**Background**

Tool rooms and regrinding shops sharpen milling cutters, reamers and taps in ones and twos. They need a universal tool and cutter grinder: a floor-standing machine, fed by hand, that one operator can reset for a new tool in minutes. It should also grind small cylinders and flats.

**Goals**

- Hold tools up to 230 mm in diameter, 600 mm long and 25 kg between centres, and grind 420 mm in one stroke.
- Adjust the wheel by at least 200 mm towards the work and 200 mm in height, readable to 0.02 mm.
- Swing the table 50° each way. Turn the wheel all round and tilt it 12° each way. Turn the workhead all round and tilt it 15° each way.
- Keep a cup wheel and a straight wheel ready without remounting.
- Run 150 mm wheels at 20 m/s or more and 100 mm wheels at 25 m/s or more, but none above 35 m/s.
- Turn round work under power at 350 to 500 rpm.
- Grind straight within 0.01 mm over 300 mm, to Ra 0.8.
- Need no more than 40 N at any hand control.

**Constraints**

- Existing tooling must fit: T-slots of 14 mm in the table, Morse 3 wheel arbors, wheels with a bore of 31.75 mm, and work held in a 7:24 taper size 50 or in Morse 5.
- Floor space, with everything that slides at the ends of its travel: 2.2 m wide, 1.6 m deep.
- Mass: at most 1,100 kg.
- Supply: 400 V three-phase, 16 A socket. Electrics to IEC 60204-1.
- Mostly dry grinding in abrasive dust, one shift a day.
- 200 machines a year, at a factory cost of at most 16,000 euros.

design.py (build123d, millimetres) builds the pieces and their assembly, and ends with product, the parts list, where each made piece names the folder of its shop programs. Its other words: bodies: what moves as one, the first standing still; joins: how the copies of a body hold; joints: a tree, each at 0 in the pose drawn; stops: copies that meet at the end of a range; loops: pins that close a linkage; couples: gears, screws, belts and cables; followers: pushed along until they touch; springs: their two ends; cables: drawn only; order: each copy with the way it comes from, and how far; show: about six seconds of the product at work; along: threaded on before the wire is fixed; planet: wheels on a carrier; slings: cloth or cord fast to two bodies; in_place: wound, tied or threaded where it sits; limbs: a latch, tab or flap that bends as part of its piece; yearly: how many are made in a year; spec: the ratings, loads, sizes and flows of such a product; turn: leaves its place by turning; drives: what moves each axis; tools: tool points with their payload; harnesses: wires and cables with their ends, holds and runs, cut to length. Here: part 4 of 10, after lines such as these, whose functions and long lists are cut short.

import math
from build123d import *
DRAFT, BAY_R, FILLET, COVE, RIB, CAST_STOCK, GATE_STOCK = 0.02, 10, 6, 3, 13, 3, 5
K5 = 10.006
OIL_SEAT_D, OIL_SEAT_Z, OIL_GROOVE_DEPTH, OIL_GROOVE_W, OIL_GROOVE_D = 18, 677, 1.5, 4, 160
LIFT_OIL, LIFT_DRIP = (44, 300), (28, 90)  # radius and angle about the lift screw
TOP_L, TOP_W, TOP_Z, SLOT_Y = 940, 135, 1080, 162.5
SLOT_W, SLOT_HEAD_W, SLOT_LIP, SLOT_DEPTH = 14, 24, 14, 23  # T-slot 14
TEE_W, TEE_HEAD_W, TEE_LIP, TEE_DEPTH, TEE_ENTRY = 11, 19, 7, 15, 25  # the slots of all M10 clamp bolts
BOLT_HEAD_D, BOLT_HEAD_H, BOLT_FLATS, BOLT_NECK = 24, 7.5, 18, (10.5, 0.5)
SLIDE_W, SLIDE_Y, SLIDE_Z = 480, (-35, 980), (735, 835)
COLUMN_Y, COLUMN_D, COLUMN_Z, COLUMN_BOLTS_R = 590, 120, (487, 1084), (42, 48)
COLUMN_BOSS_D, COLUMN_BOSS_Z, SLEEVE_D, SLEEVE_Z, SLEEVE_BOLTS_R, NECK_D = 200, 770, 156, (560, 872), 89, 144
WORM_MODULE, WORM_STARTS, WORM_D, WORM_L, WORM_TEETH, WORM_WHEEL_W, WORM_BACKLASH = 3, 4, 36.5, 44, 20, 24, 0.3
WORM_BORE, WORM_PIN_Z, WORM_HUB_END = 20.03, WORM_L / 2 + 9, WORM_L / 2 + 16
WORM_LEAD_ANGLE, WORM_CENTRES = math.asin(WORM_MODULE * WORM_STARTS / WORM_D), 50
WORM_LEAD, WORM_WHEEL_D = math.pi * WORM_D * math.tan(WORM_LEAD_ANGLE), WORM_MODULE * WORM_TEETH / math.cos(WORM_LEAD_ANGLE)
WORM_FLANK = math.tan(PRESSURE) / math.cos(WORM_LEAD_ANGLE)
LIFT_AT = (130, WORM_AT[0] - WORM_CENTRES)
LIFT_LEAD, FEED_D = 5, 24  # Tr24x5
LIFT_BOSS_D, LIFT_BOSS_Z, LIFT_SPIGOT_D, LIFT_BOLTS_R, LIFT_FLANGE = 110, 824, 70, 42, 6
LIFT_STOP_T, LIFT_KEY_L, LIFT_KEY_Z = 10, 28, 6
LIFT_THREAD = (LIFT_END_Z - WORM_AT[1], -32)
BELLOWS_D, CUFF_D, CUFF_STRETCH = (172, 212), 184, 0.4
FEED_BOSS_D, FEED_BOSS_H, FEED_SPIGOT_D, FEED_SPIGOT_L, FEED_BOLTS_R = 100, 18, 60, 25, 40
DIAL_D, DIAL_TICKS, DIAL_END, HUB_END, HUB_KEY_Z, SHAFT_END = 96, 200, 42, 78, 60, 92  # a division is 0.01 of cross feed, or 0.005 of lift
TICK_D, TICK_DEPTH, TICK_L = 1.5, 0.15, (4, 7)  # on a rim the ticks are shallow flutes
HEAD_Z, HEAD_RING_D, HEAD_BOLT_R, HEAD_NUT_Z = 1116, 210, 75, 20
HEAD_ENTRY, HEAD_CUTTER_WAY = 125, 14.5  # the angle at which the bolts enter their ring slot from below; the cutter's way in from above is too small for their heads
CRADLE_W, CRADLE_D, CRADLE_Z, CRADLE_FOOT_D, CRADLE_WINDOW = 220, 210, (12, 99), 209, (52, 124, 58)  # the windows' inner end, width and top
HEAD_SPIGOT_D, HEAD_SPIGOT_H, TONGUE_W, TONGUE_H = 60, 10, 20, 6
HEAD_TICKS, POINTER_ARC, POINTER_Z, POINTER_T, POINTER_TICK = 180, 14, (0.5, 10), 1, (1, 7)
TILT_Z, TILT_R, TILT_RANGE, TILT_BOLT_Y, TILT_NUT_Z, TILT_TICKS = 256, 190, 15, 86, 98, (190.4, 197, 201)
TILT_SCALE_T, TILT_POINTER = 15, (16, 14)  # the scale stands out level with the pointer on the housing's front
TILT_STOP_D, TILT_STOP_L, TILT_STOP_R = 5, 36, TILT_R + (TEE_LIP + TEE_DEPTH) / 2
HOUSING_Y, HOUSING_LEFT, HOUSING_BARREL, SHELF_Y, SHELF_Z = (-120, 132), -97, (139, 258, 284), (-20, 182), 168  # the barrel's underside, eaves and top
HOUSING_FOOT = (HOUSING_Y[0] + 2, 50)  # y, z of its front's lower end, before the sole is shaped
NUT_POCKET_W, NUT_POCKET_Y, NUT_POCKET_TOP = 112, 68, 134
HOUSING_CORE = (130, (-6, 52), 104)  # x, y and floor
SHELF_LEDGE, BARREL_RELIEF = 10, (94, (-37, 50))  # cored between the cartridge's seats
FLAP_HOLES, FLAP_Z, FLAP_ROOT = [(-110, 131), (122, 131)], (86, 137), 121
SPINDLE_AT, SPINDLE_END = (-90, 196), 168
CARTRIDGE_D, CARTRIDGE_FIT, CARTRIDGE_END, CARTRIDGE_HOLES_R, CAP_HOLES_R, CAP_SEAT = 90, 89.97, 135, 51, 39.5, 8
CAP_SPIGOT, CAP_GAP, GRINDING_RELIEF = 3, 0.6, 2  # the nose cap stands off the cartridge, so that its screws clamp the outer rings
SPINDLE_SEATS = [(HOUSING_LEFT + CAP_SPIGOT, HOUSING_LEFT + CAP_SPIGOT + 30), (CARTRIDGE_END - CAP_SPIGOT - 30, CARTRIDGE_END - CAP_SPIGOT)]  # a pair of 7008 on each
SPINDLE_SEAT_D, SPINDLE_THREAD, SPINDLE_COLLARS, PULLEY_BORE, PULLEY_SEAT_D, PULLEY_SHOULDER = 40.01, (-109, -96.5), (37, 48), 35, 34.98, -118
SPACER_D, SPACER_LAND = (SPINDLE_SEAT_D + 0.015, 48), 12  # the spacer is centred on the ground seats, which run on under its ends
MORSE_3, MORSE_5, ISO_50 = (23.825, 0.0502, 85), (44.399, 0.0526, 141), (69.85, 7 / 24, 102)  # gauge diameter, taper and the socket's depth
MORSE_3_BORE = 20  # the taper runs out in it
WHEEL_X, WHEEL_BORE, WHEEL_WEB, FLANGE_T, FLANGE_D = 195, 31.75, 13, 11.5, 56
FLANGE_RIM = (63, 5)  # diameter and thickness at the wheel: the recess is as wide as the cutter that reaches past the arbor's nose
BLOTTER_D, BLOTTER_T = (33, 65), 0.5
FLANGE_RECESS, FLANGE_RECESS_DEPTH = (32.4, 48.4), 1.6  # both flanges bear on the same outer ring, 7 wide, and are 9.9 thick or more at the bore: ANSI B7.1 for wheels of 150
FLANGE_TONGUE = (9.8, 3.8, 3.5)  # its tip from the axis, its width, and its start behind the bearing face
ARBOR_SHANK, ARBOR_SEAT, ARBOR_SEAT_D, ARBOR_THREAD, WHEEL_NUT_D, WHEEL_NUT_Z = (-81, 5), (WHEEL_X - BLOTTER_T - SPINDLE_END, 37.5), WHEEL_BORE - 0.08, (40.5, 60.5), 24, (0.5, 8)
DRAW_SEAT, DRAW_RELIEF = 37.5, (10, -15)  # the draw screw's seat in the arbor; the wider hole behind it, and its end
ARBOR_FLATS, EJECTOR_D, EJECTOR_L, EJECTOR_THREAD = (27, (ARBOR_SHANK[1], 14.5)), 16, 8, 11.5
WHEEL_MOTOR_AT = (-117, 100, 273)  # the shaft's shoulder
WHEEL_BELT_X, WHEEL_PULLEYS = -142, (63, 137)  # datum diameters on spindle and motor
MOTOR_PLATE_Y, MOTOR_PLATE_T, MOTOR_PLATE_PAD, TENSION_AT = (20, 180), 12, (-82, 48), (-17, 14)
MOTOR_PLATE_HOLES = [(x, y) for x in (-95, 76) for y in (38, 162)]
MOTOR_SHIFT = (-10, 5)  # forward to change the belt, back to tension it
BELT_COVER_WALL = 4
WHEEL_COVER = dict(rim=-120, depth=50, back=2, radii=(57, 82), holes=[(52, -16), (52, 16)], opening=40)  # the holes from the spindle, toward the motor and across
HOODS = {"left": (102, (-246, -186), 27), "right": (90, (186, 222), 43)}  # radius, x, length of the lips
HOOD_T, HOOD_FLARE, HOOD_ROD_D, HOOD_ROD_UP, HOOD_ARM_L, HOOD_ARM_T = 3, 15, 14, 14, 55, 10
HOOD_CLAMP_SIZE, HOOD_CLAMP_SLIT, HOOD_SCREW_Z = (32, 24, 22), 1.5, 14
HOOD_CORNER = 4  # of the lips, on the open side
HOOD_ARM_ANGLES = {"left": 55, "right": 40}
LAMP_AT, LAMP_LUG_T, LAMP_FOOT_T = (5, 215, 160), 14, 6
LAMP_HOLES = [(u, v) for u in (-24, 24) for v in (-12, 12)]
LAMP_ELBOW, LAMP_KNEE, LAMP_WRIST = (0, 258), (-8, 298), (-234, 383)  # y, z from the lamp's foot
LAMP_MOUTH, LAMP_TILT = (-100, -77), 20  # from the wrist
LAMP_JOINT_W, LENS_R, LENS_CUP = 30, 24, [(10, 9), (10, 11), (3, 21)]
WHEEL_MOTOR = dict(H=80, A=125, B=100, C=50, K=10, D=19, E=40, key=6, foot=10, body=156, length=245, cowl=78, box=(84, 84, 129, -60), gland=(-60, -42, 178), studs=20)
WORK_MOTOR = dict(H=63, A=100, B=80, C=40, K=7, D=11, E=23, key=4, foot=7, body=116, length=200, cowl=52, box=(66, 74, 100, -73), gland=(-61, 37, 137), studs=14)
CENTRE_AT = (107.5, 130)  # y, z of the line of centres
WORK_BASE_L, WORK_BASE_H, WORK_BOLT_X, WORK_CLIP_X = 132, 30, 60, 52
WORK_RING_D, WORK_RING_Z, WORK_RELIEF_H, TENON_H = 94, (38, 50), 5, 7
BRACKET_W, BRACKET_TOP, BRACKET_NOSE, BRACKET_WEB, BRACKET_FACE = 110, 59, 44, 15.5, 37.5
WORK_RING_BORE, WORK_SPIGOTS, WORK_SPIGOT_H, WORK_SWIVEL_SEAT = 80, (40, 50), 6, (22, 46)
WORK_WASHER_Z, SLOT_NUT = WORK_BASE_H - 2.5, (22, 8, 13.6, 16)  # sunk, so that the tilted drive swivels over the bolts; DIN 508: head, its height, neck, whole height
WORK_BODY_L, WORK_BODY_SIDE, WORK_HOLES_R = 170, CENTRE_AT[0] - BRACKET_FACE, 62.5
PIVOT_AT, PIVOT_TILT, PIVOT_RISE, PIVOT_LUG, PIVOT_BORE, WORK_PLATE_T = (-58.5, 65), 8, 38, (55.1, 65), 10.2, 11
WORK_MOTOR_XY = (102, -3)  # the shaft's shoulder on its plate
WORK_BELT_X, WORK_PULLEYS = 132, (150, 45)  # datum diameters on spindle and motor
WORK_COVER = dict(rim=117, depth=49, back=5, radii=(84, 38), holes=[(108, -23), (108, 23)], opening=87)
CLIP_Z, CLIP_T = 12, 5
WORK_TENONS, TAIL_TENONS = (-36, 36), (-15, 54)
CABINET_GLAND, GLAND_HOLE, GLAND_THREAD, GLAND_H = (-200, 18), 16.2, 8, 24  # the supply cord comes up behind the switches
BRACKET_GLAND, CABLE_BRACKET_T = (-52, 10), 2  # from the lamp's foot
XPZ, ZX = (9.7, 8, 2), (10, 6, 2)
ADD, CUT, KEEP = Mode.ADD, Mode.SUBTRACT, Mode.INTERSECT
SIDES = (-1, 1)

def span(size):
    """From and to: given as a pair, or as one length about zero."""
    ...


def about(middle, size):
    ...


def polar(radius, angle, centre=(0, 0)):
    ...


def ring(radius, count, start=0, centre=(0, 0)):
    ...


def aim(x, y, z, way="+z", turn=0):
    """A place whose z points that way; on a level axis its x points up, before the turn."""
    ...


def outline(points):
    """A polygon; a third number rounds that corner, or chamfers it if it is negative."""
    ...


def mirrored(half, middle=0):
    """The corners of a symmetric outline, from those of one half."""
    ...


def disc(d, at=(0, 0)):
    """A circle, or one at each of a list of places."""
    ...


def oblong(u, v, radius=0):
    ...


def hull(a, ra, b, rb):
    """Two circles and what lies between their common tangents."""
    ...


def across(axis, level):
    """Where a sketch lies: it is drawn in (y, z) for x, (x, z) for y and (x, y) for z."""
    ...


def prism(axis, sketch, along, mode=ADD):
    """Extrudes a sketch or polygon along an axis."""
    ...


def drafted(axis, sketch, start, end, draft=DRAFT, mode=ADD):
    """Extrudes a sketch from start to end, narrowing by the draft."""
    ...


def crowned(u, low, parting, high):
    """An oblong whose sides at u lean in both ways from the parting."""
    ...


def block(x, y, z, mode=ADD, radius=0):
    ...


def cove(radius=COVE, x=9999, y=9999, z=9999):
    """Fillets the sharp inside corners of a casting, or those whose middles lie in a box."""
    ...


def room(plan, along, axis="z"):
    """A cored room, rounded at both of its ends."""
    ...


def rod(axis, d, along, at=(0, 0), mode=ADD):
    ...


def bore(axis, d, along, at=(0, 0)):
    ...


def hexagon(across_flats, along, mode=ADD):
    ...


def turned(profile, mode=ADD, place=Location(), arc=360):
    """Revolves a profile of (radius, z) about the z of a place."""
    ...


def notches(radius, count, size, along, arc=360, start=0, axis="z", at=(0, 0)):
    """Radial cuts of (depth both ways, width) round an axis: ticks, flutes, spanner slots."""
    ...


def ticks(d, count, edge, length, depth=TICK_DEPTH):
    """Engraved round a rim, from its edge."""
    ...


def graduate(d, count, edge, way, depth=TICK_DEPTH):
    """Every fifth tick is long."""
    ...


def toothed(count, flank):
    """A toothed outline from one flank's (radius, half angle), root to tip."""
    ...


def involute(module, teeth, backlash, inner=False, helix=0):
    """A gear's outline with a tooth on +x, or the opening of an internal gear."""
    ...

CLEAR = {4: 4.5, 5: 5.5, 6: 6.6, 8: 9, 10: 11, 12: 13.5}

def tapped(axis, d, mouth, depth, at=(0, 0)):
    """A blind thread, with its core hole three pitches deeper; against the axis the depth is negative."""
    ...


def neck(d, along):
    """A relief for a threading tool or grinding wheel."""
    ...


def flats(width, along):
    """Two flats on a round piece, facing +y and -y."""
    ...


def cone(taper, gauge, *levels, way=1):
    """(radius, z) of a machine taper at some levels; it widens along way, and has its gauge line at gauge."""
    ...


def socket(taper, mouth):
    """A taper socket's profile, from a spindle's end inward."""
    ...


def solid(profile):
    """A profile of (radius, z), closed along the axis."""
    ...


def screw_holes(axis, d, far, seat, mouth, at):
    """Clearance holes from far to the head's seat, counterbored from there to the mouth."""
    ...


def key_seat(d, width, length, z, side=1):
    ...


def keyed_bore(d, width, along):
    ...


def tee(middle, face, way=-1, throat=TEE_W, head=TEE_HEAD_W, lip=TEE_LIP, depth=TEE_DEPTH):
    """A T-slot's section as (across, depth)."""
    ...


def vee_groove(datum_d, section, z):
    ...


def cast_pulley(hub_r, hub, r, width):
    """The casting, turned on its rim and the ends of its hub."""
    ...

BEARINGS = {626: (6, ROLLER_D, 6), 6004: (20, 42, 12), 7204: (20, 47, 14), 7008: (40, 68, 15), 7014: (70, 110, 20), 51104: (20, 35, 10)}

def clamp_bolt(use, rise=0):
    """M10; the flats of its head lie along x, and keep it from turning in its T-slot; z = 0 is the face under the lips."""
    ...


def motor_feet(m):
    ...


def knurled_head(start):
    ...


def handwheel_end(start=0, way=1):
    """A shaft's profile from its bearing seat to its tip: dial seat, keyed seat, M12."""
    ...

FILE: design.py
def make_lift_screw():  # z = 0 is the worm's height
    (end, relief), r = LIFT_THREAD, FEED_D / 2
    with BuildPart() as screw:
        turned([(0, end), (r, end, -3), (r, relief), (8.75, relief), (8.75, -20), (14, -20, -0.5), (14, -WORM_WHEEL_W / 2, -0.5), (10, -WORM_WHEEL_W / 2), (10, 78, -1), (0, 78)])
        key_seat(20, 6, LIFT_KEY_L, LIFT_KEY_Z)
        tapped("z", 8, end, 17)
    return screw.part


def make_lift_stop():
    with BuildPart() as washer:
        turned([(CLEAR[8] / 2, -LIFT_STOP_T), (20, -LIFT_STOP_T, -1), (20, 0, -0.5), (CLEAR[8] / 2, 0)])
    return washer.part


def make_lift_housing():
    """z = 0 is its seat on the slide; it carries the screw's bush and thrust bearing."""
    r = LIFT_SPIGOT_D / 2 - 0.02
    with BuildPart() as housing:
        turned([(12.99, -32, -0.5), (r, -32, -1), (r, 0), (49, 0, -0.5), (49, LIFT_FLANGE, -0.5), (18, LIFT_FLANGE), (18, 0), (12.99, 0)])
        bore("z", CLEAR[5], (0, LIFT_FLANGE), ring(LIFT_BOLTS_R, 3, 30))
        for radius, angle in (LIFT_OIL, LIFT_DRIP):  # oil comes up through the flange, runs through the thrust bearing and drips on the worm
            bore("z", OIL_GROOVE_W, (-32, LIFT_FLANGE), polar(radius, angle))
            prism("z", hull(polar(radius, angle), OIL_GROOVE_W / 2, polar(15, angle), OIL_GROOVE_W / 2), (LIFT_FLANGE - OIL_GROOVE_DEPTH, LIFT_FLANGE), CUT)
    return housing.part


def make_lift_cap():
    with BuildPart() as cap:
        turned([(20, 0, -0.5), (49, 0), (49, 4, -0.5), (28, 4, 1), (26, 20, 3), (0, 20), (0, 17), (20, 17)])
        bore("z", CLEAR[5], (0, 4), ring(LIFT_BOLTS_R, 3, 30))
    return cap.part


def helical(face, length, twist, phase=0):
    """A right-handed twisted prism about z = 0."""
    add(Solid.extrude_linear_with_rotation(Pos(0, 0, -length / 2) * Rot(0, 0, phase - twist / 2) * face, (0, 0, -length / 2), (0, 0, length), twist))


def make_worm():
    heights = [WORM_MODULE * k for k in (-1.25, -0.7, -0.1, 0.45, 1)]
    flank = [(WORM_D / 2 + h, 360 / WORM_LEAD * (WORM_LEAD / WORM_STARTS / 4 - WORM_BACKLASH / 2 - h * WORM_FLANK)) for h in heights]
    with BuildPart() as worm:
        helical(toothed(WORM_STARTS, flank), WORM_L, 360 * WORM_L / WORM_LEAD, 180 / WORM_STARTS)
        turned([(0, WORM_L / 2), (14, WORM_L / 2), (14, WORM_HUB_END, -0.5), (0, WORM_HUB_END)])
        bore("z", WORM_BORE, 2 * WORM_L)
        bore("x", 5, 30, (0, WORM_PIN_Z))
    return worm.part


def worm_wheel(rim):
    """A hub with a keyway, in the plain or the toothed rim."""
    with BuildPart() as wheel:
        add(rim)
        turned(solid([(18, 0), (18, 23.8, -0.5)]))
        keyed_bore(20, 6, (-WORM_WHEEL_W / 2, 24))
    return wheel.part


def make_worm_wheel():  # the ends of its teeth are deburred
    half, twist = WORM_WHEEL_W / 2, math.degrees(math.tan(WORM_LEAD_ANGLE) / (WORM_WHEEL_D / 2))
    teeth, ends = (involute(WORM_MODULE, WORM_TEETH, WORM_BACKLASH + burr, helix=WORM_LEAD_ANGLE) for burr in (0, 0.25))
    sections = [(-half, ends), *[((half - 0.4) * k / 2, teeth) for k in range(-2, 3)], (half, ends)]
    with BuildPart() as rim:
        loft([Pos(0, 0, z) * Rot(0, 0, twist * z) * section for z, section in sections], ruled=True)
    return worm_wheel(rim.part)


def make_worm_shaft():  # through the slide, with a handwheel at each end
    shoulder = SLIDE_W / 2 + FEED_BOSS_H - BEARINGS[7204][2]
    seat = LIFT_AT[0] - WORM_L / 2
    with BuildPart() as shaft:
        turned([*reversed(handwheel_end(-SLIDE_W / 2, -1)), (K5, -shoulder), (14, -shoulder, -0.5), (14, seat, -0.5), (K5, seat), *handwheel_end(SLIDE_W / 2)])
        for s in SIDES:
            key_seat(16, 5, 25, s * (SLIDE_W / 2 + HUB_KEY_Z), s)
        bore("x", 5, 30, (0, LIFT_AT[0] + WORM_PIN_Z))
    return shaft.part


def make_worm_spacer():  # from the worm's hub to the right bearing, faced to take out the end play
    with BuildPart() as spacer:
        turned(oblong((10.5, 14), (0, SLIDE_W / 2 + FEED_BOSS_H - BEARINGS[7204][2] - LIFT_AT[0] - WORM_HUB_END), -0.5))
    return spacer.part


def make_bellows():
    """From its lower cuff, whose elastic hem lies in the groove of the sleeve's neck, to its upper cuff on the swivel plate."""
    length, folds, t = COLUMN_Z[1] + 12 - SLEEVE_Z[1], 10, 1.5
    inner, outer = (d / 2 for d in BELLOWS_D)
    pitch, neck, cuff = (length - 40) / folds, NECK_D / 2, (CUFF_D - CUFF_STRETCH) / 2
    line = [(neck - 2, 0), (neck - 2, 2), (neck, 4), (neck, 14), *[(outer - 3 if k % 2 else inner, 26 + k * pitch / 2) for k in range(2 * folds)], (cuff, length - 14), (cuff, length)]
    with BuildPart() as bellows:
        turned(line + [(r + 2 * t, z) for r, z in reversed(line)])
    return bellows.part


def make_bellows_band():
    d = CUFF_D - CUFF_STRETCH + 6
    with BuildPart() as band:
        turned(oblong((d / 2, d / 2 + 1), (0, 9)))
        block((d / 2 + 0.5, d / 2 + 11), 22, (0, 9), radius=2)
    return band.part


def make_swivel_plate():
    """z = 0 is the swivel face."""
    seat, r = COLUMN_Z[1] - HEAD_Z, HEAD_RING_D / 2
    with BuildPart() as plate:
        turned([(0, seat - 5), (35.92, seat - 5, -1), (35.92, seat), (CUFF_D / 2, seat, -1), (CUFF_D / 2, seat + 12), (r, seat + 12, -0.5), (r, 0), (HEAD_SPIGOT_D / 2 - 0.03, 0),
                (HEAD_SPIGOT_D / 2 - 0.03, HEAD_SPIGOT_H, -1), (0, HEAD_SPIGOT_H)])
        turned(tee(HEAD_BOLT_R, 0), CUT)
        for d, top in ((TEE_ENTRY, -TEE_LIP), (HEAD_CUTTER_WAY, 0)):
            bore("z", d, (seat, top), polar(HEAD_BOLT_R, HEAD_ENTRY))
        screw_holes("z", 8, seat, -10, 0, ring(COLUMN_BOLTS_R[1], 4, 45))
        graduate(HEAD_RING_D, HEAD_TICKS, 0, -1)
    return plate.part


# ---------------------------------------------------------------- wheelhead

TILT_AXIS = aim(0, 0, TILT_Z, "+y")
HOUSING_LEAN = math.degrees(math.atan2(HOUSING_FOOT[0] - HOUSING_Y[0], HOUSING_BARREL[0] - HOUSING_FOOT[1]))  # the draft of its front
LAMP_TUBE = Pos(0, *LAMP_KNEE) * Rot(math.degrees(math.atan2(LAMP_KNEE[0] - LAMP_WRIST[0], LAMP_WRIST[1] - LAMP_KNEE[1])), 0, 0)
LAMP_REACH = math.dist(LAMP_KNEE, LAMP_WRIST)
WHEEL_CENTRES = math.dist(SPINDLE_AT, WHEEL_MOTOR_AT[1:])
WHEEL_BELT_ANGLE = math.degrees(math.atan2(WHEEL_MOTOR_AT[2] - SPINDLE_AT[1], WHEEL_MOTOR_AT[1] - SPINDLE_AT[0]))
MOTOR_PLATE_H = WHEEL_MOTOR_AT[2] - WHEEL_MOTOR["H"] - SHELF_Z
MOTOR_PULLEY = (19.5, (-15, 25), WHEEL_PULLEYS[1] / 2 + XPZ[2], 18)  # the hub's radius and ends, the rim's radius and width
TILT_SLOTS = [[(r, y) for y, r in tee(s * TILT_BOLT_Y, TILT_R, 1)] for s in SIDES]
TILT_GROOVE = [(TILT_R - 1, -TONGUE_W / 2), (TILT_R + TONGUE_H + 1, -TONGUE_W / 2), (TILT_R + TONGUE_H + 1, TONGUE_W / 2), (TILT_R - 1, TONGUE_W / 2)]
TILT_STOPS = [polar(TILT_STOP_R, -90 + s * (TILT_RANGE + math.degrees(math.asin((BOLT_HEAD_D + TILT_STOP_D) / 2 / TILT_STOP_R))), (0, TILT_Z)) for s in SIDES]  # x, z


def hood_rod_at(side):
    return SPINDLE_AT[0], SPINDLE_AT[1] + HOODS[side][0] + HOOD_ROD_UP


def hood_arm_at(side):
    return polar(HOOD_ARM_L, -HOOD_ARM_ANGLES[side], hood_rod_at(side))


def cradle_casting():
    foot, top = CRADLE_Z[0] - CAST_STOCK, CRADLE_Z[1]
    end, width, lintel = CRADLE_WINDOW
    with BuildPart() as cradle:
        drafted("z", disc(CRADLE_FOOT_D + 4.5), foot, -CAST_STOCK)
        drafted("z", oblong(CRADLE_W, CRADLE_D + 2 * GATE_STOCK, FILLET), foot, top)
        bore("y", 2 * (TILT_R - CAST_STOCK), 2 * CRADLE_D, (0, TILT_Z))
        turned(oblong((136, 170), (29, 48), 3), CUT)  # sling notches in the corners
        for s in SIDES:
            prism("x", oblong(width, (HEAD_NUT_Z, lintel), 9), (s * end, s * CRADLE_W / 2), CUT)  # windows to the swivel nuts
        cove()
    return cradle.part


def make_cradle():
    casting = cradle_casting()
    with BuildPart() as cradle:
        add(casting)
        turned(solid([(CRADLE_FOOT_D / 2, 0), (CRADLE_FOOT_D / 2, CRADLE_Z[0]), (CRADLE_W, CRADLE_Z[0]), (CRADLE_W, TILT_Z)]), KEEP)
        block(2 * CRADLE_W, CRADLE_D, (0, TILT_Z), KEEP)
        bore("y", 2 * TILT_R, CRADLE_D, (0, TILT_Z))
        for groove in (TILT_GROOVE, *TILT_SLOTS):
            turned(groove, CUT, TILT_AXIS)
        for x, z in TILT_STOPS:  # pins across the rear slot stop its bolt
            turned([(0, 0), (0, -TILT_STOP_L - 3.5), (TILT_STOP_D / 2, -TILT_STOP_L - 2), (TILT_STOP_D / 2, 0)], CUT, aim(x, CRADLE_D / 2, z, "+y"))
        bore("z", CLEAR[10], (0, HEAD_NUT_Z), [(s * HEAD_BOLT_R, 0) for s in SIDES])
        bore("z", HEAD_SPIGOT_D, (0, HEAD_SPIGOT_H + 1))
    return cradle.part


def make_head_pointer():
    """Lies round the cradle's foot, over the swivel plate's scale."""
    r = CRADLE_FOOT_D / 2
    with BuildPart() as pointer:
        turned(oblong((r, r + POINTER_T), POINTER_Z), place=Rot(0, 0, -POINTER_ARC / 2), arc=POINTER_ARC)
        notches(r + POINTER_T, 1, (0.6, 0.3), POINTER_TICK)
    return pointer.part


def make_head_bolt():
    return clamp_bolt("head")


def make_tilt_bolt():
    """Its shoulders are hollowed to the curve of the cradle's lips."""
    (width, rise), r = BOLT_NECK, TILT_R + TEE_LIP
    plain = clamp_bolt("tilt", rise)
    with BuildPart() as bolt:
        add(plain)
        for s in SIDES:
            bore("y", 2 * r, (s * width / 2, s * BOLT_FLATS), (0, r))
    return bolt.part


def housing_sole(stock=0):
    """(radius, y) about the tilt axis, with the guide tongue."""
    flank = TONGUE_W / 2 - 0.05 + stock
    half = [(TILT_R + stock, 250), (TILT_R + stock, flank + stock / 2, stock), (TILT_R + TONGUE_H + stock, flank)]
    return [(r, -s * y, *corner) for s in (1, -1) for r, y, *corner in half[::s]]


def housing_casting():
    """Parted along the top of its shelf."""
    (front, back), (under, eaves, top), parting, edge, lug = HOUSING_Y, HOUSING_BARREL, SHELF_Z + CAST_STOCK, SHELF_Y[1], LAMP_AT[1] + 24
    nose, wall, left, width, lean = SPINDLE_AT[0] - 70, SHELF_Y[0], HOUSING_LEFT - GATE_STOCK, CRADLE_W + 2 * GATE_STOCK, DRAFT * (eaves - parting)
    with BuildPart() as housing:
        drafted("z", outline([(-width, back - 20), (92, back - 20), (92, edge, 4), (62, edge, 4), (62, lug, 10), (-30, lug, 10), (-30, edge, 4), (-width, edge)]), parting, 130)  # motor shelf and lamp lug
        prism("x", [(back - 20, 131), (edge - 8, LAMP_AT[2] - LAMP_LUG_T, 20), (lug, LAMP_AT[2] - LAMP_LUG_T), (lug, 120), (back - 20, 120)], 2 * width, CUT)
        prism("x", [(nose, parting), (nose + 12, under, 30), (front, under, 4), HOUSING_FOOT, (back - 2.5, HOUSING_FOOT[1]), (back, parting), (wall, parting, COVE), (wall - lean, eaves, 4),
                    (wall - 26, top, 4), (nose + 26, top, 4), (nose + lean, eaves, 4)], width)
        prism("y", [(-width, parting), (left, parting, COVE), (left + DRAFT * (top - parting), top), (-width, top)], (nose, wall + COVE), CUT)
        prism("y", crowned(width, 50, parting, top + 1), 600, KEEP)
        turned(solid(housing_sole(CAST_STOCK)), KEEP, TILT_AXIS)
        cove()
        room(oblong(*HOUSING_CORE[:2], 12), (HOUSING_CORE[2], parting + 10))
        bore("x", CARTRIDGE_D - 2 * CAST_STOCK, width, SPINDLE_AT)
        turned(oblong((CARTRIDGE_D / 4, BARREL_RELIEF[0] / 2), BARREL_RELIEF[1], COVE), CUT, aim(0, *SPINDLE_AT, "+x"))
        for s in SIDES:
            prism("y", oblong(NUT_POCKET_W, (TILT_NUT_Z, NUT_POCKET_TOP), 9), (s * NUT_POCKET_Y, s * back), CUT)
        cove()
    return housing.part


def make_wheelhead_housing():
    half, (y, z), (under, _, top) = CRADLE_W / 2, SPINDLE_AT, HOUSING_BARREL
    casting = housing_casting()
    with BuildPart() as housing:
        add(casting)
        block(CRADLE_W, 600, (0, top + 1), KEEP)
        turned(solid(housing_sole()), KEEP, TILT_AXIS)
        prism("x", oblong((2 * y, SHELF_Y[0] + 2), (under + 1, 2 * top), 11), (-half, HOUSING_LEFT), CUT)
        block(CRADLE_W, (SHELF_LEDGE, 300), (SHELF_Z, top), CUT)
        block(CRADLE_W, (SHELF_Y[1], 300), (LAMP_AT[2], top), CUT)
        bore("z", CLEAR[10], (55, TILT_NUT_Z), [(0, s * TILT_BOLT_Y) for s in SIDES])
        bore("x", CARTRIDGE_D, CRADLE_W, SPINDLE_AT)
        tapped("x", 5, half, -14, ring(CARTRIDGE_HOLES_R, 4, 45, SPINDLE_AT))
        tapped("x", 8, half, -18, [hood_arm_at("right"), (y - 42, z + 72)])  # two places for the hood's arm
        tapped("x", 8, HOUSING_LEFT, 18, hood_arm_at("left"))
        tapped("x", 6, HOUSING_LEFT, 20, [tuple((belt_place(0, SPINDLE_AT, WHEEL_MOTOR_AT[1:]) * Pos(*at)).position)[1:] for at in WHEEL_COVER["holes"]])
        for s in SIDES:
            tapped("x", 5, s * half, -10 * s, FLAP_HOLES)
        tapped("z", 8, SHELF_Z, -14, MOTOR_PLATE_HOLES)
        bore("z", 5, (under, LAMP_AT[2]), [(LAMP_AT[0] + u, LAMP_AT[1] + v) for u, v in LAMP_HOLES])
        bore("z", 16, (under, LAMP_AT[2]), LAMP_AT[:2])  # M16 x 1.5 for the gland of the lamp's lead
    return housing.part


def tilt_scale_blank():
    """An arc under the cradle's rim; the origin is on the tilt axis."""
    with BuildPart() as blank:
        turned(oblong((TILT_R + 0.5, TILT_R + 17), (0, TILT_SCALE_T)), place=Rot(0, 0, -90 - TILT_RANGE - 7), arc=2 * TILT_RANGE + 14)
    return blank.part


def make_tilt_scale():
    with BuildPart() as scale:
        add(tilt_scale_blank())
        for step, end in zip((1, 5), TILT_TICKS[1:]):
            notches((TILT_TICKS[0] + end) / 2, 2 * TILT_RANGE // step + 1, (end - TILT_TICKS[0], 0.3), (TILT_SCALE_T - 0.3, TILT_SCALE_T), 2 * TILT_RANGE, -90 - TILT_RANGE)
    return scale.part


def tilt_pointer_blank():
    """The origin is on its tip."""
    width, height = TILT_POINTER
    with BuildPart() as blank:
        prism("z", mirrored([(2, 0), (width / 2, 6), (width / 2, height, 2)]), (0, POINTER_T))
    return blank.part


def make_tilt_pointer():  # set over the scale's zero with the spindle level
    with BuildPart() as pointer:
        add(tilt_pointer_blank())
        block(0.3, (0, POINTER_TICK[1]), (POINTER_T - 0.3, POINTER_T), CUT)
    return pointer.part


def make_dust_flap():
    with BuildPart() as flap:
        block(HOUSING_Y, FLAP_Z, (0, 1.5))
        bore("z", CLEAR[5], (0, 2), FLAP_HOLES)
    return flap.part


def make_flap_strip():
    with BuildPart() as strip:
        block(HOUSING_Y, (FLAP_ROOT + 4, FLAP_Z[1]), (0, 2), radius=1)
        bore("z", CLEAR[5], (0, 2), FLAP_HOLES)
    return strip.part


def make_cartridge():
    """This and the other pieces on the wheel spindle lie along z, measured as the wheelhead's x."""
    seat, r, flange = BEARINGS[7008][1] / 2, CARTRIDGE_FIT / 2, CRADLE_W / 2
    left, right = SPINDLE_SEATS[0][1] + GRINDING_RELIEF, SPINDLE_SEATS[1][0]  # the left pair floats
    with BuildPart() as cartridge:
        turned([(seat, HOUSING_LEFT, -0.5), (r, HOUSING_LEFT, -1), (r, flange), (58, flange, -0.5), (58, CARTRIDGE_END, 2), (seat, CARTRIDGE_END, -0.5), (seat, right), (30.5, right), (30.5, left), (seat, left)])
        neck(CARTRIDGE_D - 1, (flange - GRINDING_RELIEF, flange))
        for along in ((left - GRINDING_RELIEF, left), (right, right + GRINDING_RELIEF)):
            bore("z", 2 * seat + 1, along)
        screw_holes("z", 5, flange, CARTRIDGE_END - 6, CARTRIDGE_END, ring(CARTRIDGE_HOLES_R, 4, 45))
        for s, end in zip(SIDES, (HOUSING_LEFT, CARTRIDGE_END)):
            tapped("z", 4, end, -10 * s, ring(CAP_HOLES_R, 4))
    return cartridge.part


def make_wheel_spindle():
    (start, left), (right, shoulder) = SPINDLE_SEATS
    seat, pulley, (tail, nose) = SPINDLE_SEAT_D / 2, PULLEY_SEAT_D / 2, (d / 2 for d in SPINDLE_COLLARS)
    with BuildPart() as spindle:
        turned(solid([(pulley, -SPINDLE_END, -1), (pulley, PULLEY_SHOULDER), (tail, PULLEY_SHOULDER), (tail, SPINDLE_THREAD[0]), (20, SPINDLE_THREAD[0], -1), (20, SPINDLE_THREAD[1]), (seat, start), (seat, left + SPACER_LAND),
                      (19.75, left + SPACER_LAND + 1), (19.75, right - SPACER_LAND - 1), (seat, right - SPACER_LAND), (seat, shoulder), (nose, shoulder, -0.5), (nose, 152), (20, 154), (20, SPINDLE_END, -1)]))
        neck(PULLEY_BORE - 0.6, (PULLEY_SHOULDER - GRINDING_RELIEF, PULLEY_SHOULDER))
        neck(37.7, (SPINDLE_THREAD[1], start))
        neck(39.4, (shoulder - GRINDING_RELIEF, shoulder))
        for s in SIDES:  # Morse 3 sockets, with M8 for the draw screws
            turned(solid(socket(MORSE_3, s * SPINDLE_END)), CUT)
            bore("z", MORSE_3_BORE, (s * SPINDLE_END, s * (SPINDLE_END - MORSE_3[2])))
            tapped("z", 8, s * (SPINDLE_END - MORSE_3[2]), -18 * s)
        key_seat(PULLEY_BORE, 6, 20, WHEEL_BELT_X + 3)
    return spindle.part


def make_spindle_spacer():
    with BuildPart() as spacer:
        turned(oblong(tuple(d / 2 for d in SPACER_D), (SPINDLE_SEATS[0][1], SPINDLE_SEATS[1][0]), -0.5))
    return spacer.part


def bearing_cap(collar, spigot, lip, height, bevel):
    """Its spigot stands in the cartridge; its lip, with two labyrinth grooves, runs close round a collar of the spindle."""
    seat, gap = BEARINGS[7008][1] / 2 - 0.04, collar / 2 + 0.3
    with BuildPart() as cap:
        turned([(30, -spigot), (seat, -spigot, -0.5), (seat, 0), (CARTRIDGE_D / 2 - 0.2, 0, -0.3), (CARTRIDGE_D / 2 - 0.2, height, -bevel), (gap, height), (gap, lip), (30, lip)])
        for z in (height - 2, height - 4.5):
            bore("z", collar + 4, about(z, 1.5))
        screw_holes("z", 4, 0, CAP_SEAT, height, ring(CAP_HOLES_R, 4))
    return cap.part


def make_nose_cap():
    return bearing_cap(SPINDLE_COLLARS[1], CAP_SPIGOT + CAP_GAP, -1, 15, 3)


def make_pulley_cap():
    return bearing_cap(SPINDLE_COLLARS[0], CAP_SPIGOT - 0.7, 13.5, 20, 2)


def make_spindle_pulley():  # z = 0 is the groove
    r, hub = WHEEL_PULLEYS[0] / 2 + XPZ[2], (-9, PULLEY_SHOULDER - WHEEL_BELT_X)
    with BuildPart() as pulley:
        turned(solid([(r, hub[0], -0.5), (r, 9, -0.5), (27.5, 9), (27.5, hub[1], -0.5)]))
        vee_groove(WHEEL_PULLEYS[0], XPZ, 0)
        keyed_bore(PULLEY_BORE, 6, hub)
        bore("y", 6, (0, r), (0, 16))
    return pulley.part


def make_wheel_motor_pulley():
    with BuildPart() as pulley:
        cast_pulley(*MOTOR_PULLEY)
        vee_groove(WHEEL_PULLEYS[1], XPZ, 0)
        keyed_bore(WHEEL_MOTOR["D"], WHEEL_MOTOR["key"], MOTOR_PULLEY[1])
        bore("y", 6, (0, 25), (0, 16))
    return pulley.part


def make_wheel_arbor():
    """Morse 3 shank; z = 0 is its gauge line. A spanner holds it by its flats; backed out against the ejector screw, the draw screw pushes it out of its socket."""
    (back, front), (start, end), (tail, head) = ARBOR_SEAT, ARBOR_THREAD, cone(MORSE_3, 0, *ARBOR_SHANK)
    with BuildPart() as arbor:
        turned(solid([(*tail, -1), head, (16, head[1], -0.5), (16, back - FLANGE_T), (FLANGE_RIM[0] / 2, back - FLANGE_RIM[1]),
                      (FLANGE_RIM[0] / 2, back, -0.3), (ARBOR_SEAT_D / 2, back), (ARBOR_SEAT_D / 2, front, -0.5), (WHEEL_NUT_D / 2, front), (WHEEL_NUT_D / 2, end, -1)]))
        neck(23.2, (head[1] - GRINDING_RELIEF, head[1]))
        neck(31, (back, back + GRINDING_RELIEF))
        neck(21.7, (front, start))
        screw_holes("z", 8, tail[1], DRAW_SEAT, end, (0, 0))
        bore("z", DRAW_RELIEF[0], (tail[1], DRAW_RELIEF[1]))
        bore("z", EJECTOR_D, (end - EJECTOR_THREAD, end))
        key_seat(WHEEL_NUT_D, 4, 26, start + 13.5)
        turned(oblong(tuple(d / 2 for d in FLANGE_RECESS), (back - FLANGE_RECESS_DEPTH, back)), CUT)
        flats(*ARBOR_FLATS)
    return arbor.part


def make_cup_wheel_nut():
    plain = make_wheel_nut()
    with BuildPart() as nut:
        add(plain)
        neck(FLANGE_D - 1, (3, 4.5))  # marks the left-hand thread
    return nut.part

def make_wheel_flange():
    """Its tongue lies in the arbor's keyway, so the wheel can't undo the nut whichever way it runs."""
    (tip, width, start), r, relief = FLANGE_TONGUE, WHEEL_NUT_D / 2, 2.5
    with BuildPart() as flange:
        turned([(r + 0.15, 0), (FLANGE_RIM[0] / 2, 0, -0.3), (FLANGE_RIM[0] / 2, FLANGE_RIM[1]), (FLANGE_D / 2, FLANGE_T), (r + 0.15, FLANGE_T)])
        block((0, r + 1), width + relief, (0, FLANGE_T))
        bore("z", 2 * tip, (0, FLANGE_T))
        for y in span(width + 2 * relief):  # room for the cutter beside the tongue
            prism("z", hull((0, y), relief, (r, y), relief), (0, FLANGE_T), CUT)
        bore("z", FLANGE_RECESS[1], (0, FLANGE_RECESS_DEPTH))
        bore("z", 2 * (r + 0.15), (0, start))
    return flange.part


def make_cup_wheel_arbor():
    """Its thread is left-handed: seen from this end, the spindle's usual way is clockwise."""
    return make_wheel_arbor()


def make_wheel_nut():
    """M24 x 1.5, with holes for a pin spanner."""
    recess, top = WHEEL_NUT_Z
    with BuildPart() as nut:
        turned([(WHEEL_NUT_D / 2, recess), (18, recess), (19, 0), (FLANGE_D / 2, 0, -0.3), (FLANGE_D / 2, top, -1.5), (WHEEL_NUT_D / 2, top)])
        bore("z", 6, (3, top), ring(19.5, 4, 30))
    return nut.part


def make_ejector_screw():
    """The draw screw's key passes through its socket"""
    with BuildPart() as screw:
        turned(solid([(EJECTOR_D / 2, -EJECTOR_L, -1), (EJECTOR_D / 2, 0, -1)]))
        hexagon(EJECTOR_D / 2, (-EJECTOR_L, 0), CUT)
    return screw.part


def make_blotter():
    with BuildPart() as blotter:
        turned(oblong(tuple(d / 2 for d in BLOTTER_D), (0, BLOTTER_T)))
    return blotter.part


def make_straight_wheel():  # its rim runs at 24 m/s, 25.5 idling; the key switch locks the high speed out
    with BuildPart() as wheel:
        turned(oblong((WHEEL_BORE / 2, 75), (0, WHEEL_WEB)))
    return wheel.part


def make_cup_wheel():  # its rim runs at 20 m/s, 21 idling
    with BuildPart() as wheel:
        turned([(WHEEL_BORE / 2, 0), (47, 0), (62.5, 38), (55.5, 38), (42, WHEEL_WEB), (WHEEL_BORE / 2, WHEEL_WEB)])
    return wheel.part


def hood_outline(side):
    """An arch over the wheel whose ends run on as straight, flaring lips."""
    radius, _, lip = HOODS[side]
    start = polar(radius, HOOD_FLARE)
    end = polar(lip, HOOD_FLARE - 90, start)
    with BuildSketch(mode=Mode.PRIVATE) as sketch:
        with BuildLine():
            ThreePointArc(start, (0, radius), (-start[0], start[1]))
            Polyline((-start[0], start[1]), (-end[0], end[1]), end, start)
        make_face()
    return sketch.sketch


def hood_band(side):
    radius, (x0, x1), lip = HOODS[side]
    along, inner, outer = (0, x1 - x0 - HOOD_T), polar(radius - HOOD_T, HOOD_FLARE), polar(radius, HOOD_FLARE)
    with BuildPart() as band:
        turned(oblong((radius - HOOD_T, radius), along), place=Rot(0, 0, HOOD_FLARE), arc=180 - 2 * HOOD_FLARE)
        for s in SIDES:
            prism("z", [(s * u, v) for u, v in (inner, outer, polar(lip, HOOD_FLARE - 90, outer), polar(lip, HOOD_FLARE - 90, inner))], along)
        rim = band.edges().group_by(Axis.Z)[-1 if side == "left" else 0]
        fillet(rim.sort_by(Axis.Y)[:2], HOOD_CORNER)
    return band.part


def hood_cheek(side):
    with BuildPart() as cheek:
        prism("z", hood_outline(side), (0, HOOD_T))
        prism("z", hull((0, -4), 38, (0, -90), 76), (0, HOOD_T), CUT)
        fillet(cheek.edges().filter_by(Axis.Z).group_by(Axis.Y)[0].sort_by(Axis.X)[1:3], 5)
    return cheek.part


def make_left_hood_band():
    return hood_band("left")


def make_right_hood_band():
    return hood_band("right")


def make_left_hood_cheek():
    return hood_cheek("left")


def make_right_hood_cheek():
    return hood_cheek("right")


def make_hood_clamp():
    """A slit block that stands on the hood; the origin is on the rod."""
    length, width, top = HOOD_CLAMP_SIZE
    with BuildPart() as clamp:
        block(length, width, (-HOOD_ROD_UP, top))
        bore("x", HOOD_ROD_D, length)
        block(length, HOOD_CLAMP_SLIT, (0, top), CUT)
        bore("y", 5, (-width / 2, 0), (0, HOOD_SCREW_Z))
        bore("y", CLEAR[5], (0, width / 2), (0, HOOD_SCREW_Z))
    return clamp.part


def make_hood_rod():
    """Drawn bar; it passes through its arm at full size, and is welded to it all round."""
    r = HOOD_ROD_D / 2 - 0.025
    with BuildPart() as bar:
        turned(solid([(r, 0, -2), (r, 130, 2)]))
    return bar.part


def hood_arm_blank():
    """From its screw at the origin to the rod on the x axis."""
    with BuildPart() as blank:
        prism("z", hull((0, 0), 12, (HOOD_ARM_L, 0), 12), (0, HOOD_ARM_T))
    return blank.part


def make_hood_arm():
    with BuildPart() as arm:
        add(hood_arm_blank())
        bore("z", CLEAR[8], (0, HOOD_ARM_T))
        bore("z", HOOD_ROD_D, (0, HOOD_ARM_T), (HOOD_ARM_L, 0))
    return arm.part


def wheel_motor_plate_casting():
    y, top = (MOTOR_PLATE_Y[0] - CAST_STOCK, MOTOR_PLATE_Y[1]), MOTOR_PLATE_H + CAST_STOCK
    with BuildPart() as plate:
        drafted("z", oblong((-108, 90), y, FILLET), -CAST_STOCK, top)
        for s, x in zip(SIDES, MOTOR_PLATE_PAD):
            prism("y", [(x + s * CAST_STOCK, MOTOR_PLATE_T + CAST_STOCK, 3), (x + s * (CAST_STOCK - 1), top), (120 * s, top), (120 * s, MOTOR_PLATE_T + CAST_STOCK)], y, CUT)
        drafted("z", oblong((-50, 16), (58, 150), 10), -CAST_STOCK, top, -2 * DRAFT, CUT)
    return plate.part


def make_wheel_motor_plate():
    (left, right), front = MOTOR_PLATE_PAD, MOTOR_PLATE_Y[0]
    with BuildPart() as plate:
        add(wheel_motor_plate_casting())
        prism("y", [(-120, 0), (120, 0), (120, MOTOR_PLATE_T), (right, MOTOR_PLATE_T), (right, MOTOR_PLATE_H), (left, MOTOR_PLATE_H), (left, MOTOR_PLATE_T), (-120, MOTOR_PLATE_T)], MOTOR_PLATE_Y, KEEP)
        for x, y in MOTOR_PLATE_HOLES:  # slots for tensioning the belt
            prism("z", hull((x, y - MOTOR_SHIFT[1]), CLEAR[8] / 2, (x, y - MOTOR_SHIFT[0]), CLEAR[8] / 2), (0, MOTOR_PLATE_T), CUT)
        bore("z", 8, (0, MOTOR_PLATE_H), [(WHEEL_MOTOR_AT[0] - x, WHEEL_MOTOR_AT[1] + y) for x, y in motor_feet(WHEEL_MOTOR)])
        tapped("y", 8, front, 28, TENSION_AT)
    return plate.part


def belt_place(x, a, b):
    """The origin is on one pulley's axis and x points to the other's."""
    return across("x", x) * Pos(*a) * Rot(0, 0, math.degrees(math.atan2(b[1] - a[1], b[0] - a[0])))


def belt_outline(cover, centres, inset=0):
    return hull((0, 0), cover["radii"][0] - inset, (centres, 0), cover["radii"][1] - inset)


def belt_dome(cover, centres, inset):
    with BuildPart(mode=Mode.PRIVATE) as dome:
        drafted("z", belt_outline(cover, centres, inset), -GATE_STOCK, cover["depth"] - inset)
        fillet(dome.edges().group_by(Axis.Z)[-1], 6 - 0.75 * inset)
    return dome.part


def belt_cover_casting(cover, centres):
    """z = 0 is its rim; the screws' bosses stand between the belt's runs."""
    with BuildPart() as casting:
        add(belt_dome(cover, centres, 0))
        add(belt_dome(cover, centres, BELT_COVER_WALL), mode=CUT)
        for at in cover["holes"]:
            drafted("z", disc(12, at), -GATE_STOCK, cover["depth"] - 1, -2 * DRAFT)
        cove()
    return casting.part


def make_wheel_belt_cover():
    along = (0, WHEEL_COVER["depth"])
    with BuildPart() as cover:
        add(belt_cover_casting(WHEEL_COVER, WHEEL_CENTRES))
        split(bisect_by=Plane.XY)
        bore("z", CLEAR[6], along, WHEEL_COVER["holes"])
        bore("z", WHEEL_COVER["opening"], along)
    return cover.part


def make_wheel_belt_back():
    along = (-WHEEL_COVER["back"], 0)
    slack, taut = (polar(shift, WHEEL_BELT_ANGLE, (WHEEL_CENTRES, 0)) for shift in MOTOR_SHIFT)
    with BuildPart() as back:
        prism("z", belt_outline(WHEEL_COVER, WHEEL_CENTRES), along)
        bore("z", 58, along)
        prism("z", hull(slack, 21, taut, 21), along, CUT)  # the motor pulley's hub shifts in it
        bore("z", CLEAR[6], along, WHEEL_COVER["holes"])
    return back.part


def make_lamp_post():
    with BuildPart() as post:
        block(62, 40, (0, LAMP_FOOT_T), radius=5)
        rod("z", 34, (LAMP_FOOT_T, 40))
        block(28, 28, (40, LAMP_ELBOW[1] - 14), radius=4)
        prism("x", hull((0, LAMP_ELBOW[1] - 14), 15, LAMP_ELBOW, 15), LAMP_JOINT_W)
        block(16.2, 40, (LAMP_ELBOW[1] - 16, LAMP_ELBOW[1] + 20), CUT)
        rod("x", 8, LAMP_JOINT_W, LAMP_ELBOW)
        bore("z", CLEAR[5], (0, LAMP_FOOT_T), LAMP_HOLES)
    return post.part


def make_cable_bracket():
    """Lies on the lamp's foot under two of its screws, and carries the gland from which the wheel motor's cable hangs."""
    (x, y), edge, along = BRACKET_GLAND, LAMP_HOLES[0][0] + 6.5, (0, CABLE_BRACKET_T)
    with BuildPart() as bracket:
        prism("z", [(edge, -20, 3), (edge, y + 16, 3), (x - 16, y + 16, 12), (x - 16, y - 16, 12), (edge - 14, -20, 6)], along)
        bore("z", CLEAR[5], along, LAMP_HOLES[:2])
        bore("z", GLAND_HOLE, along, BRACKET_GLAND)
    return bracket.part


def make_lamp_elbow():
    with BuildPart() as elbow:
        prism("x", hull(LAMP_ELBOW, 14, LAMP_KNEE, 13), 16)
        turned(oblong((0, 8.5), (0, 20)), place=LAMP_TUBE)
        turned(oblong((0, 6.5), (8, 20)), CUT, LAMP_TUBE)
        bore("x", 8.1, 16, LAMP_ELBOW)
    return elbow.part


def make_lamp_tube():
    with BuildPart() as tube:
        turned(oblong((5, 6.5), (8, LAMP_REACH - 22)))
    return tube.part


def make_lamp_wrist():
    with BuildPart() as wrist:
        turned([(0, LAMP_REACH - 22), (6.5, LAMP_REACH - 22), (6.5, LAMP_REACH - 40), (7.8, LAMP_REACH - 40), (7.8, LAMP_REACH - 8), (0, LAMP_REACH - 8)])
        rod("x", 28, 16, (0, LAMP_REACH))
        bore("x", 8.1, 16, (0, LAMP_REACH))
    return wrist.part


def make_lamp_head():
    """The origin is the wrist; it shines toward -z."""
    y, z = LAMP_MOUTH
    grip = [(-42, 0), (-42, 110), (-80, 102, 8), (-86, 48, 4), (-72, 48, 4), (-68, 84, 4), (-54, 84, 4), (-50, 0)]
    rocker = [(-78, 74), (-78, 92), (-84.5, 92), (-83, 83), (-84, 74)]
    with BuildPart() as head:
        rod("z", 98, (z, z + 9), (0, y))  # bezel
        rod("z", 9, (z, z + 9), ring(48, 10, 0, (0, y)))
        block(22, (y + 40, y + 50), (z, 18))
        prism("x", hull((0, 0), 17, (y + 50, 0), 19), LAMP_JOINT_W)
        bore("x", 40, 16.2)
        rod("x", 8, LAMP_JOINT_W)
        for section, width in ((grip, 20), (rocker, 9)):
            prism("x", [(y + p[0], z + p[1], *p[2:]) for p in section], width)
        bore("z", 80, (z, z + 9), (0, y))
        bore("z", 88, (z + 9, z + 130), (0, y))
    return head.part


def make_lamp_barrel():
    with BuildPart() as barrel:
        turned([(0, LENS_CUP[-1][1]), (38, LENS_CUP[-1][1]), (38, 9), (44, 9), (44, 112, 6), (30, 120), (0, 120)])
        notches(44, 12, (3, 7), (9, 120), start=15)
    return barrel.part


def make_lamp_lens_holder():
    with BuildPart() as holder:
        rod("z", 76, (LENS_CUP[0][1], LENS_CUP[-1][1]))
        for at in ring(LENS_R, 6):
            turned(solid(LENS_CUP), CUT, Pos(*at))
    return holder.part


def make_lamp_lens():
    with BuildPart() as lens:
        turned(solid(LENS_CUP))
    return lens.part


def make_lamp_joint_cap():
    """With the head of the screw that sets the joint's friction."""
    with BuildPart() as cap:
        turned(solid([(14, 0), (14, 3, 1.5), (4.5, 3), (4.5, 5.5, 1.5)]))
        hexagon(4, (3, 5.5), CUT)
    return cap.part


def make_lamp_glass():
    with BuildPart() as glass:
        rod("z", 80, (5, 9))
    return glass.part


# ---------------------------------------------------------------- workhead

MOTOR_SEAT = Pos(0, *PIVOT_AT) * Rot(PIVOT_TILT, 0, 0)  # the motor plate, from its pivot
WORK_MOTOR_AT = tuple((MOTOR_SEAT * Pos(*WORK_MOTOR_XY, PIVOT_RISE + WORK_MOTOR["H"])).position)
WORK_CENTRES = math.dist(CENTRE_AT, WORK_MOTOR_AT[1:])
WORK_BELT_ANGLE = math.degrees(math.atan2(WORK_MOTOR_AT[2] - CENTRE_AT[1], WORK_MOTOR_AT[1] - CENTRE_AT[0]))
WORK_PULLEY = (43, (-28, 12), WORK_PULLEYS[0] / 2 + ZX[2], 16)  # the hub's radius and ends, the rim's radius and width
WORK_BACK_SEAT = WORK_BODY_L / 2 - WORK_COVER["rim"]


def table_foot(length, tenons, clips):
    """Machines a foot's sole and front, with the tenons' groove and the threads of tenon and clip screws."""
    block(400, (-TOP_W / 2, 200), (0, 200), KEEP)
    block(length, SLOT_W, (0, TENON_H), CUT)
    tapped("z", 5, TENON_H, 9.5, [(x, 0) for x in tenons])
    tapped("y", 8, -TOP_W / 2, 18, [(x, CLIP_Z) for x in clips])


def make_tenon():
    with BuildPart() as tenon:
        block(14, SLOT_W - 0.04, 2 * TENON_H)
        screw_holes("z", 5, TENON_H, -1, -TENON_H, (0, 0))
    return tenon.part


def make_edge_clip():
    """Bears on the table's front edge and draws the foot's front flush with it; z points to the front."""
    with BuildPart() as clip:
        block((-20, 12), 16, (0, CLIP_T), radius=3)
        bore("z", 8.5, (0, CLIP_T))
    return clip.part


def make_clip_screw():
    with BuildPart() as screw:
        turned(solid([(4, -20, -0.8), (4, 0), (7, 0), (7, 20)]))
        neck(6, (-2.5, 0))
        knurled_head(20)
    return screw.part


def workhead_base_casting():
    with BuildPart() as base:
        drafted("z", oblong(WORK_BASE_L, (-TOP_W / 2 - CAST_STOCK, TOP_W / 2), FILLET), -CAST_STOCK, WORK_BASE_H + CAST_STOCK)
        drafted("z", disc(WORK_RING_D + 2 * CAST_STOCK), WORK_BASE_H, WORK_RING_Z[0] + CAST_STOCK)
        cove()
    return base.part


def make_workhead_base():
    face, floor, socket_r = WORK_RING_Z[0], WORK_RING_Z[0] - WORK_SPIGOT_H - 1, WORK_SPIGOTS[0] / 2
    with BuildPart() as base:
        add(workhead_base_casting())
        turned(solid([(WORK_BASE_L, -5), (WORK_BASE_L, WORK_BASE_H), (WORK_RING_D / 2, WORK_BASE_H), (WORK_RING_D / 2, face), (socket_r, face, -0.8), (socket_r, floor)]), KEEP)
        table_foot(WORK_BASE_L, WORK_TENONS, span(2 * WORK_CLIP_X))
        ticks(WORK_RING_D, 4, face, -TICK_L[0])  # index marks
        block(44, (-TOP_W, -30), (0, WORK_RELIEF_H), CUT, FILLET)  # relief for a lever
        for s in SIDES:
            for r, start in ((6.5, 0), (12.5, WORK_WASHER_Z)):
                prism("z", hull((s * WORK_BOLT_X, 0), r, (s * WORK_BASE_L, 0), r), (start, WORK_BASE_H), CUT)
        bore("z", 12, (TENON_H, floor))
    return base.part


def make_workhead_ring():
    edge, top = 0.3, WORK_RING_Z[1] - WORK_RING_Z[0]
    with BuildPart() as scale:
        turned([(WORK_RING_BORE / 2, edge), (WORK_RING_D / 2, edge), (WORK_RING_D / 2, top, -0.3), (WORK_RING_BORE / 2, top, -0.8)])
        graduate(WORK_RING_D, 180, edge, 1)
    return scale.part


def workhead_bracket_casting():
    z, (face, sole), r, web = CENTRE_AT[1], (level - CAST_STOCK for level in WORK_RING_Z), BRACKET_W / 2 + CAST_STOCK, BRACKET_WEB - CAST_STOCK
    with BuildPart() as bracket:
        prism("x", [(-r, sole), (r, sole), (r, z + r + 1), (web + 1, z + r + 1), (web - 1.6, BRACKET_TOP, COVE), (-r, BRACKET_TOP)], 2 * BRACKET_W)
        prism("y", hull((0, z), r, (0, 0), r + DRAFT * z), 2 * BRACKET_W, KEEP)
        drafted("z", hull((0, 0), BRACKET_NOSE, (0, 60), 2 * BRACKET_NOSE), sole, 2 * z, mode=KEEP)
        drafted("z", disc(WORK_RING_BORE + 5), sole, face)
        drafted("z", disc(WORK_SPIGOTS[0] + 2 * CAST_STOCK), face, face - WORK_SPIGOT_H)
        cove(z=about(face, 1))
        prism("x", [(r + 9, face), (BRACKET_FACE + 5.2, face), (BRACKET_FACE + 5.5, sole), (BRACKET_FACE + 2, z + r + 1), (r + 9, z + r + 1)], 2 * BRACKET_W, CUT)
    return bracket.part
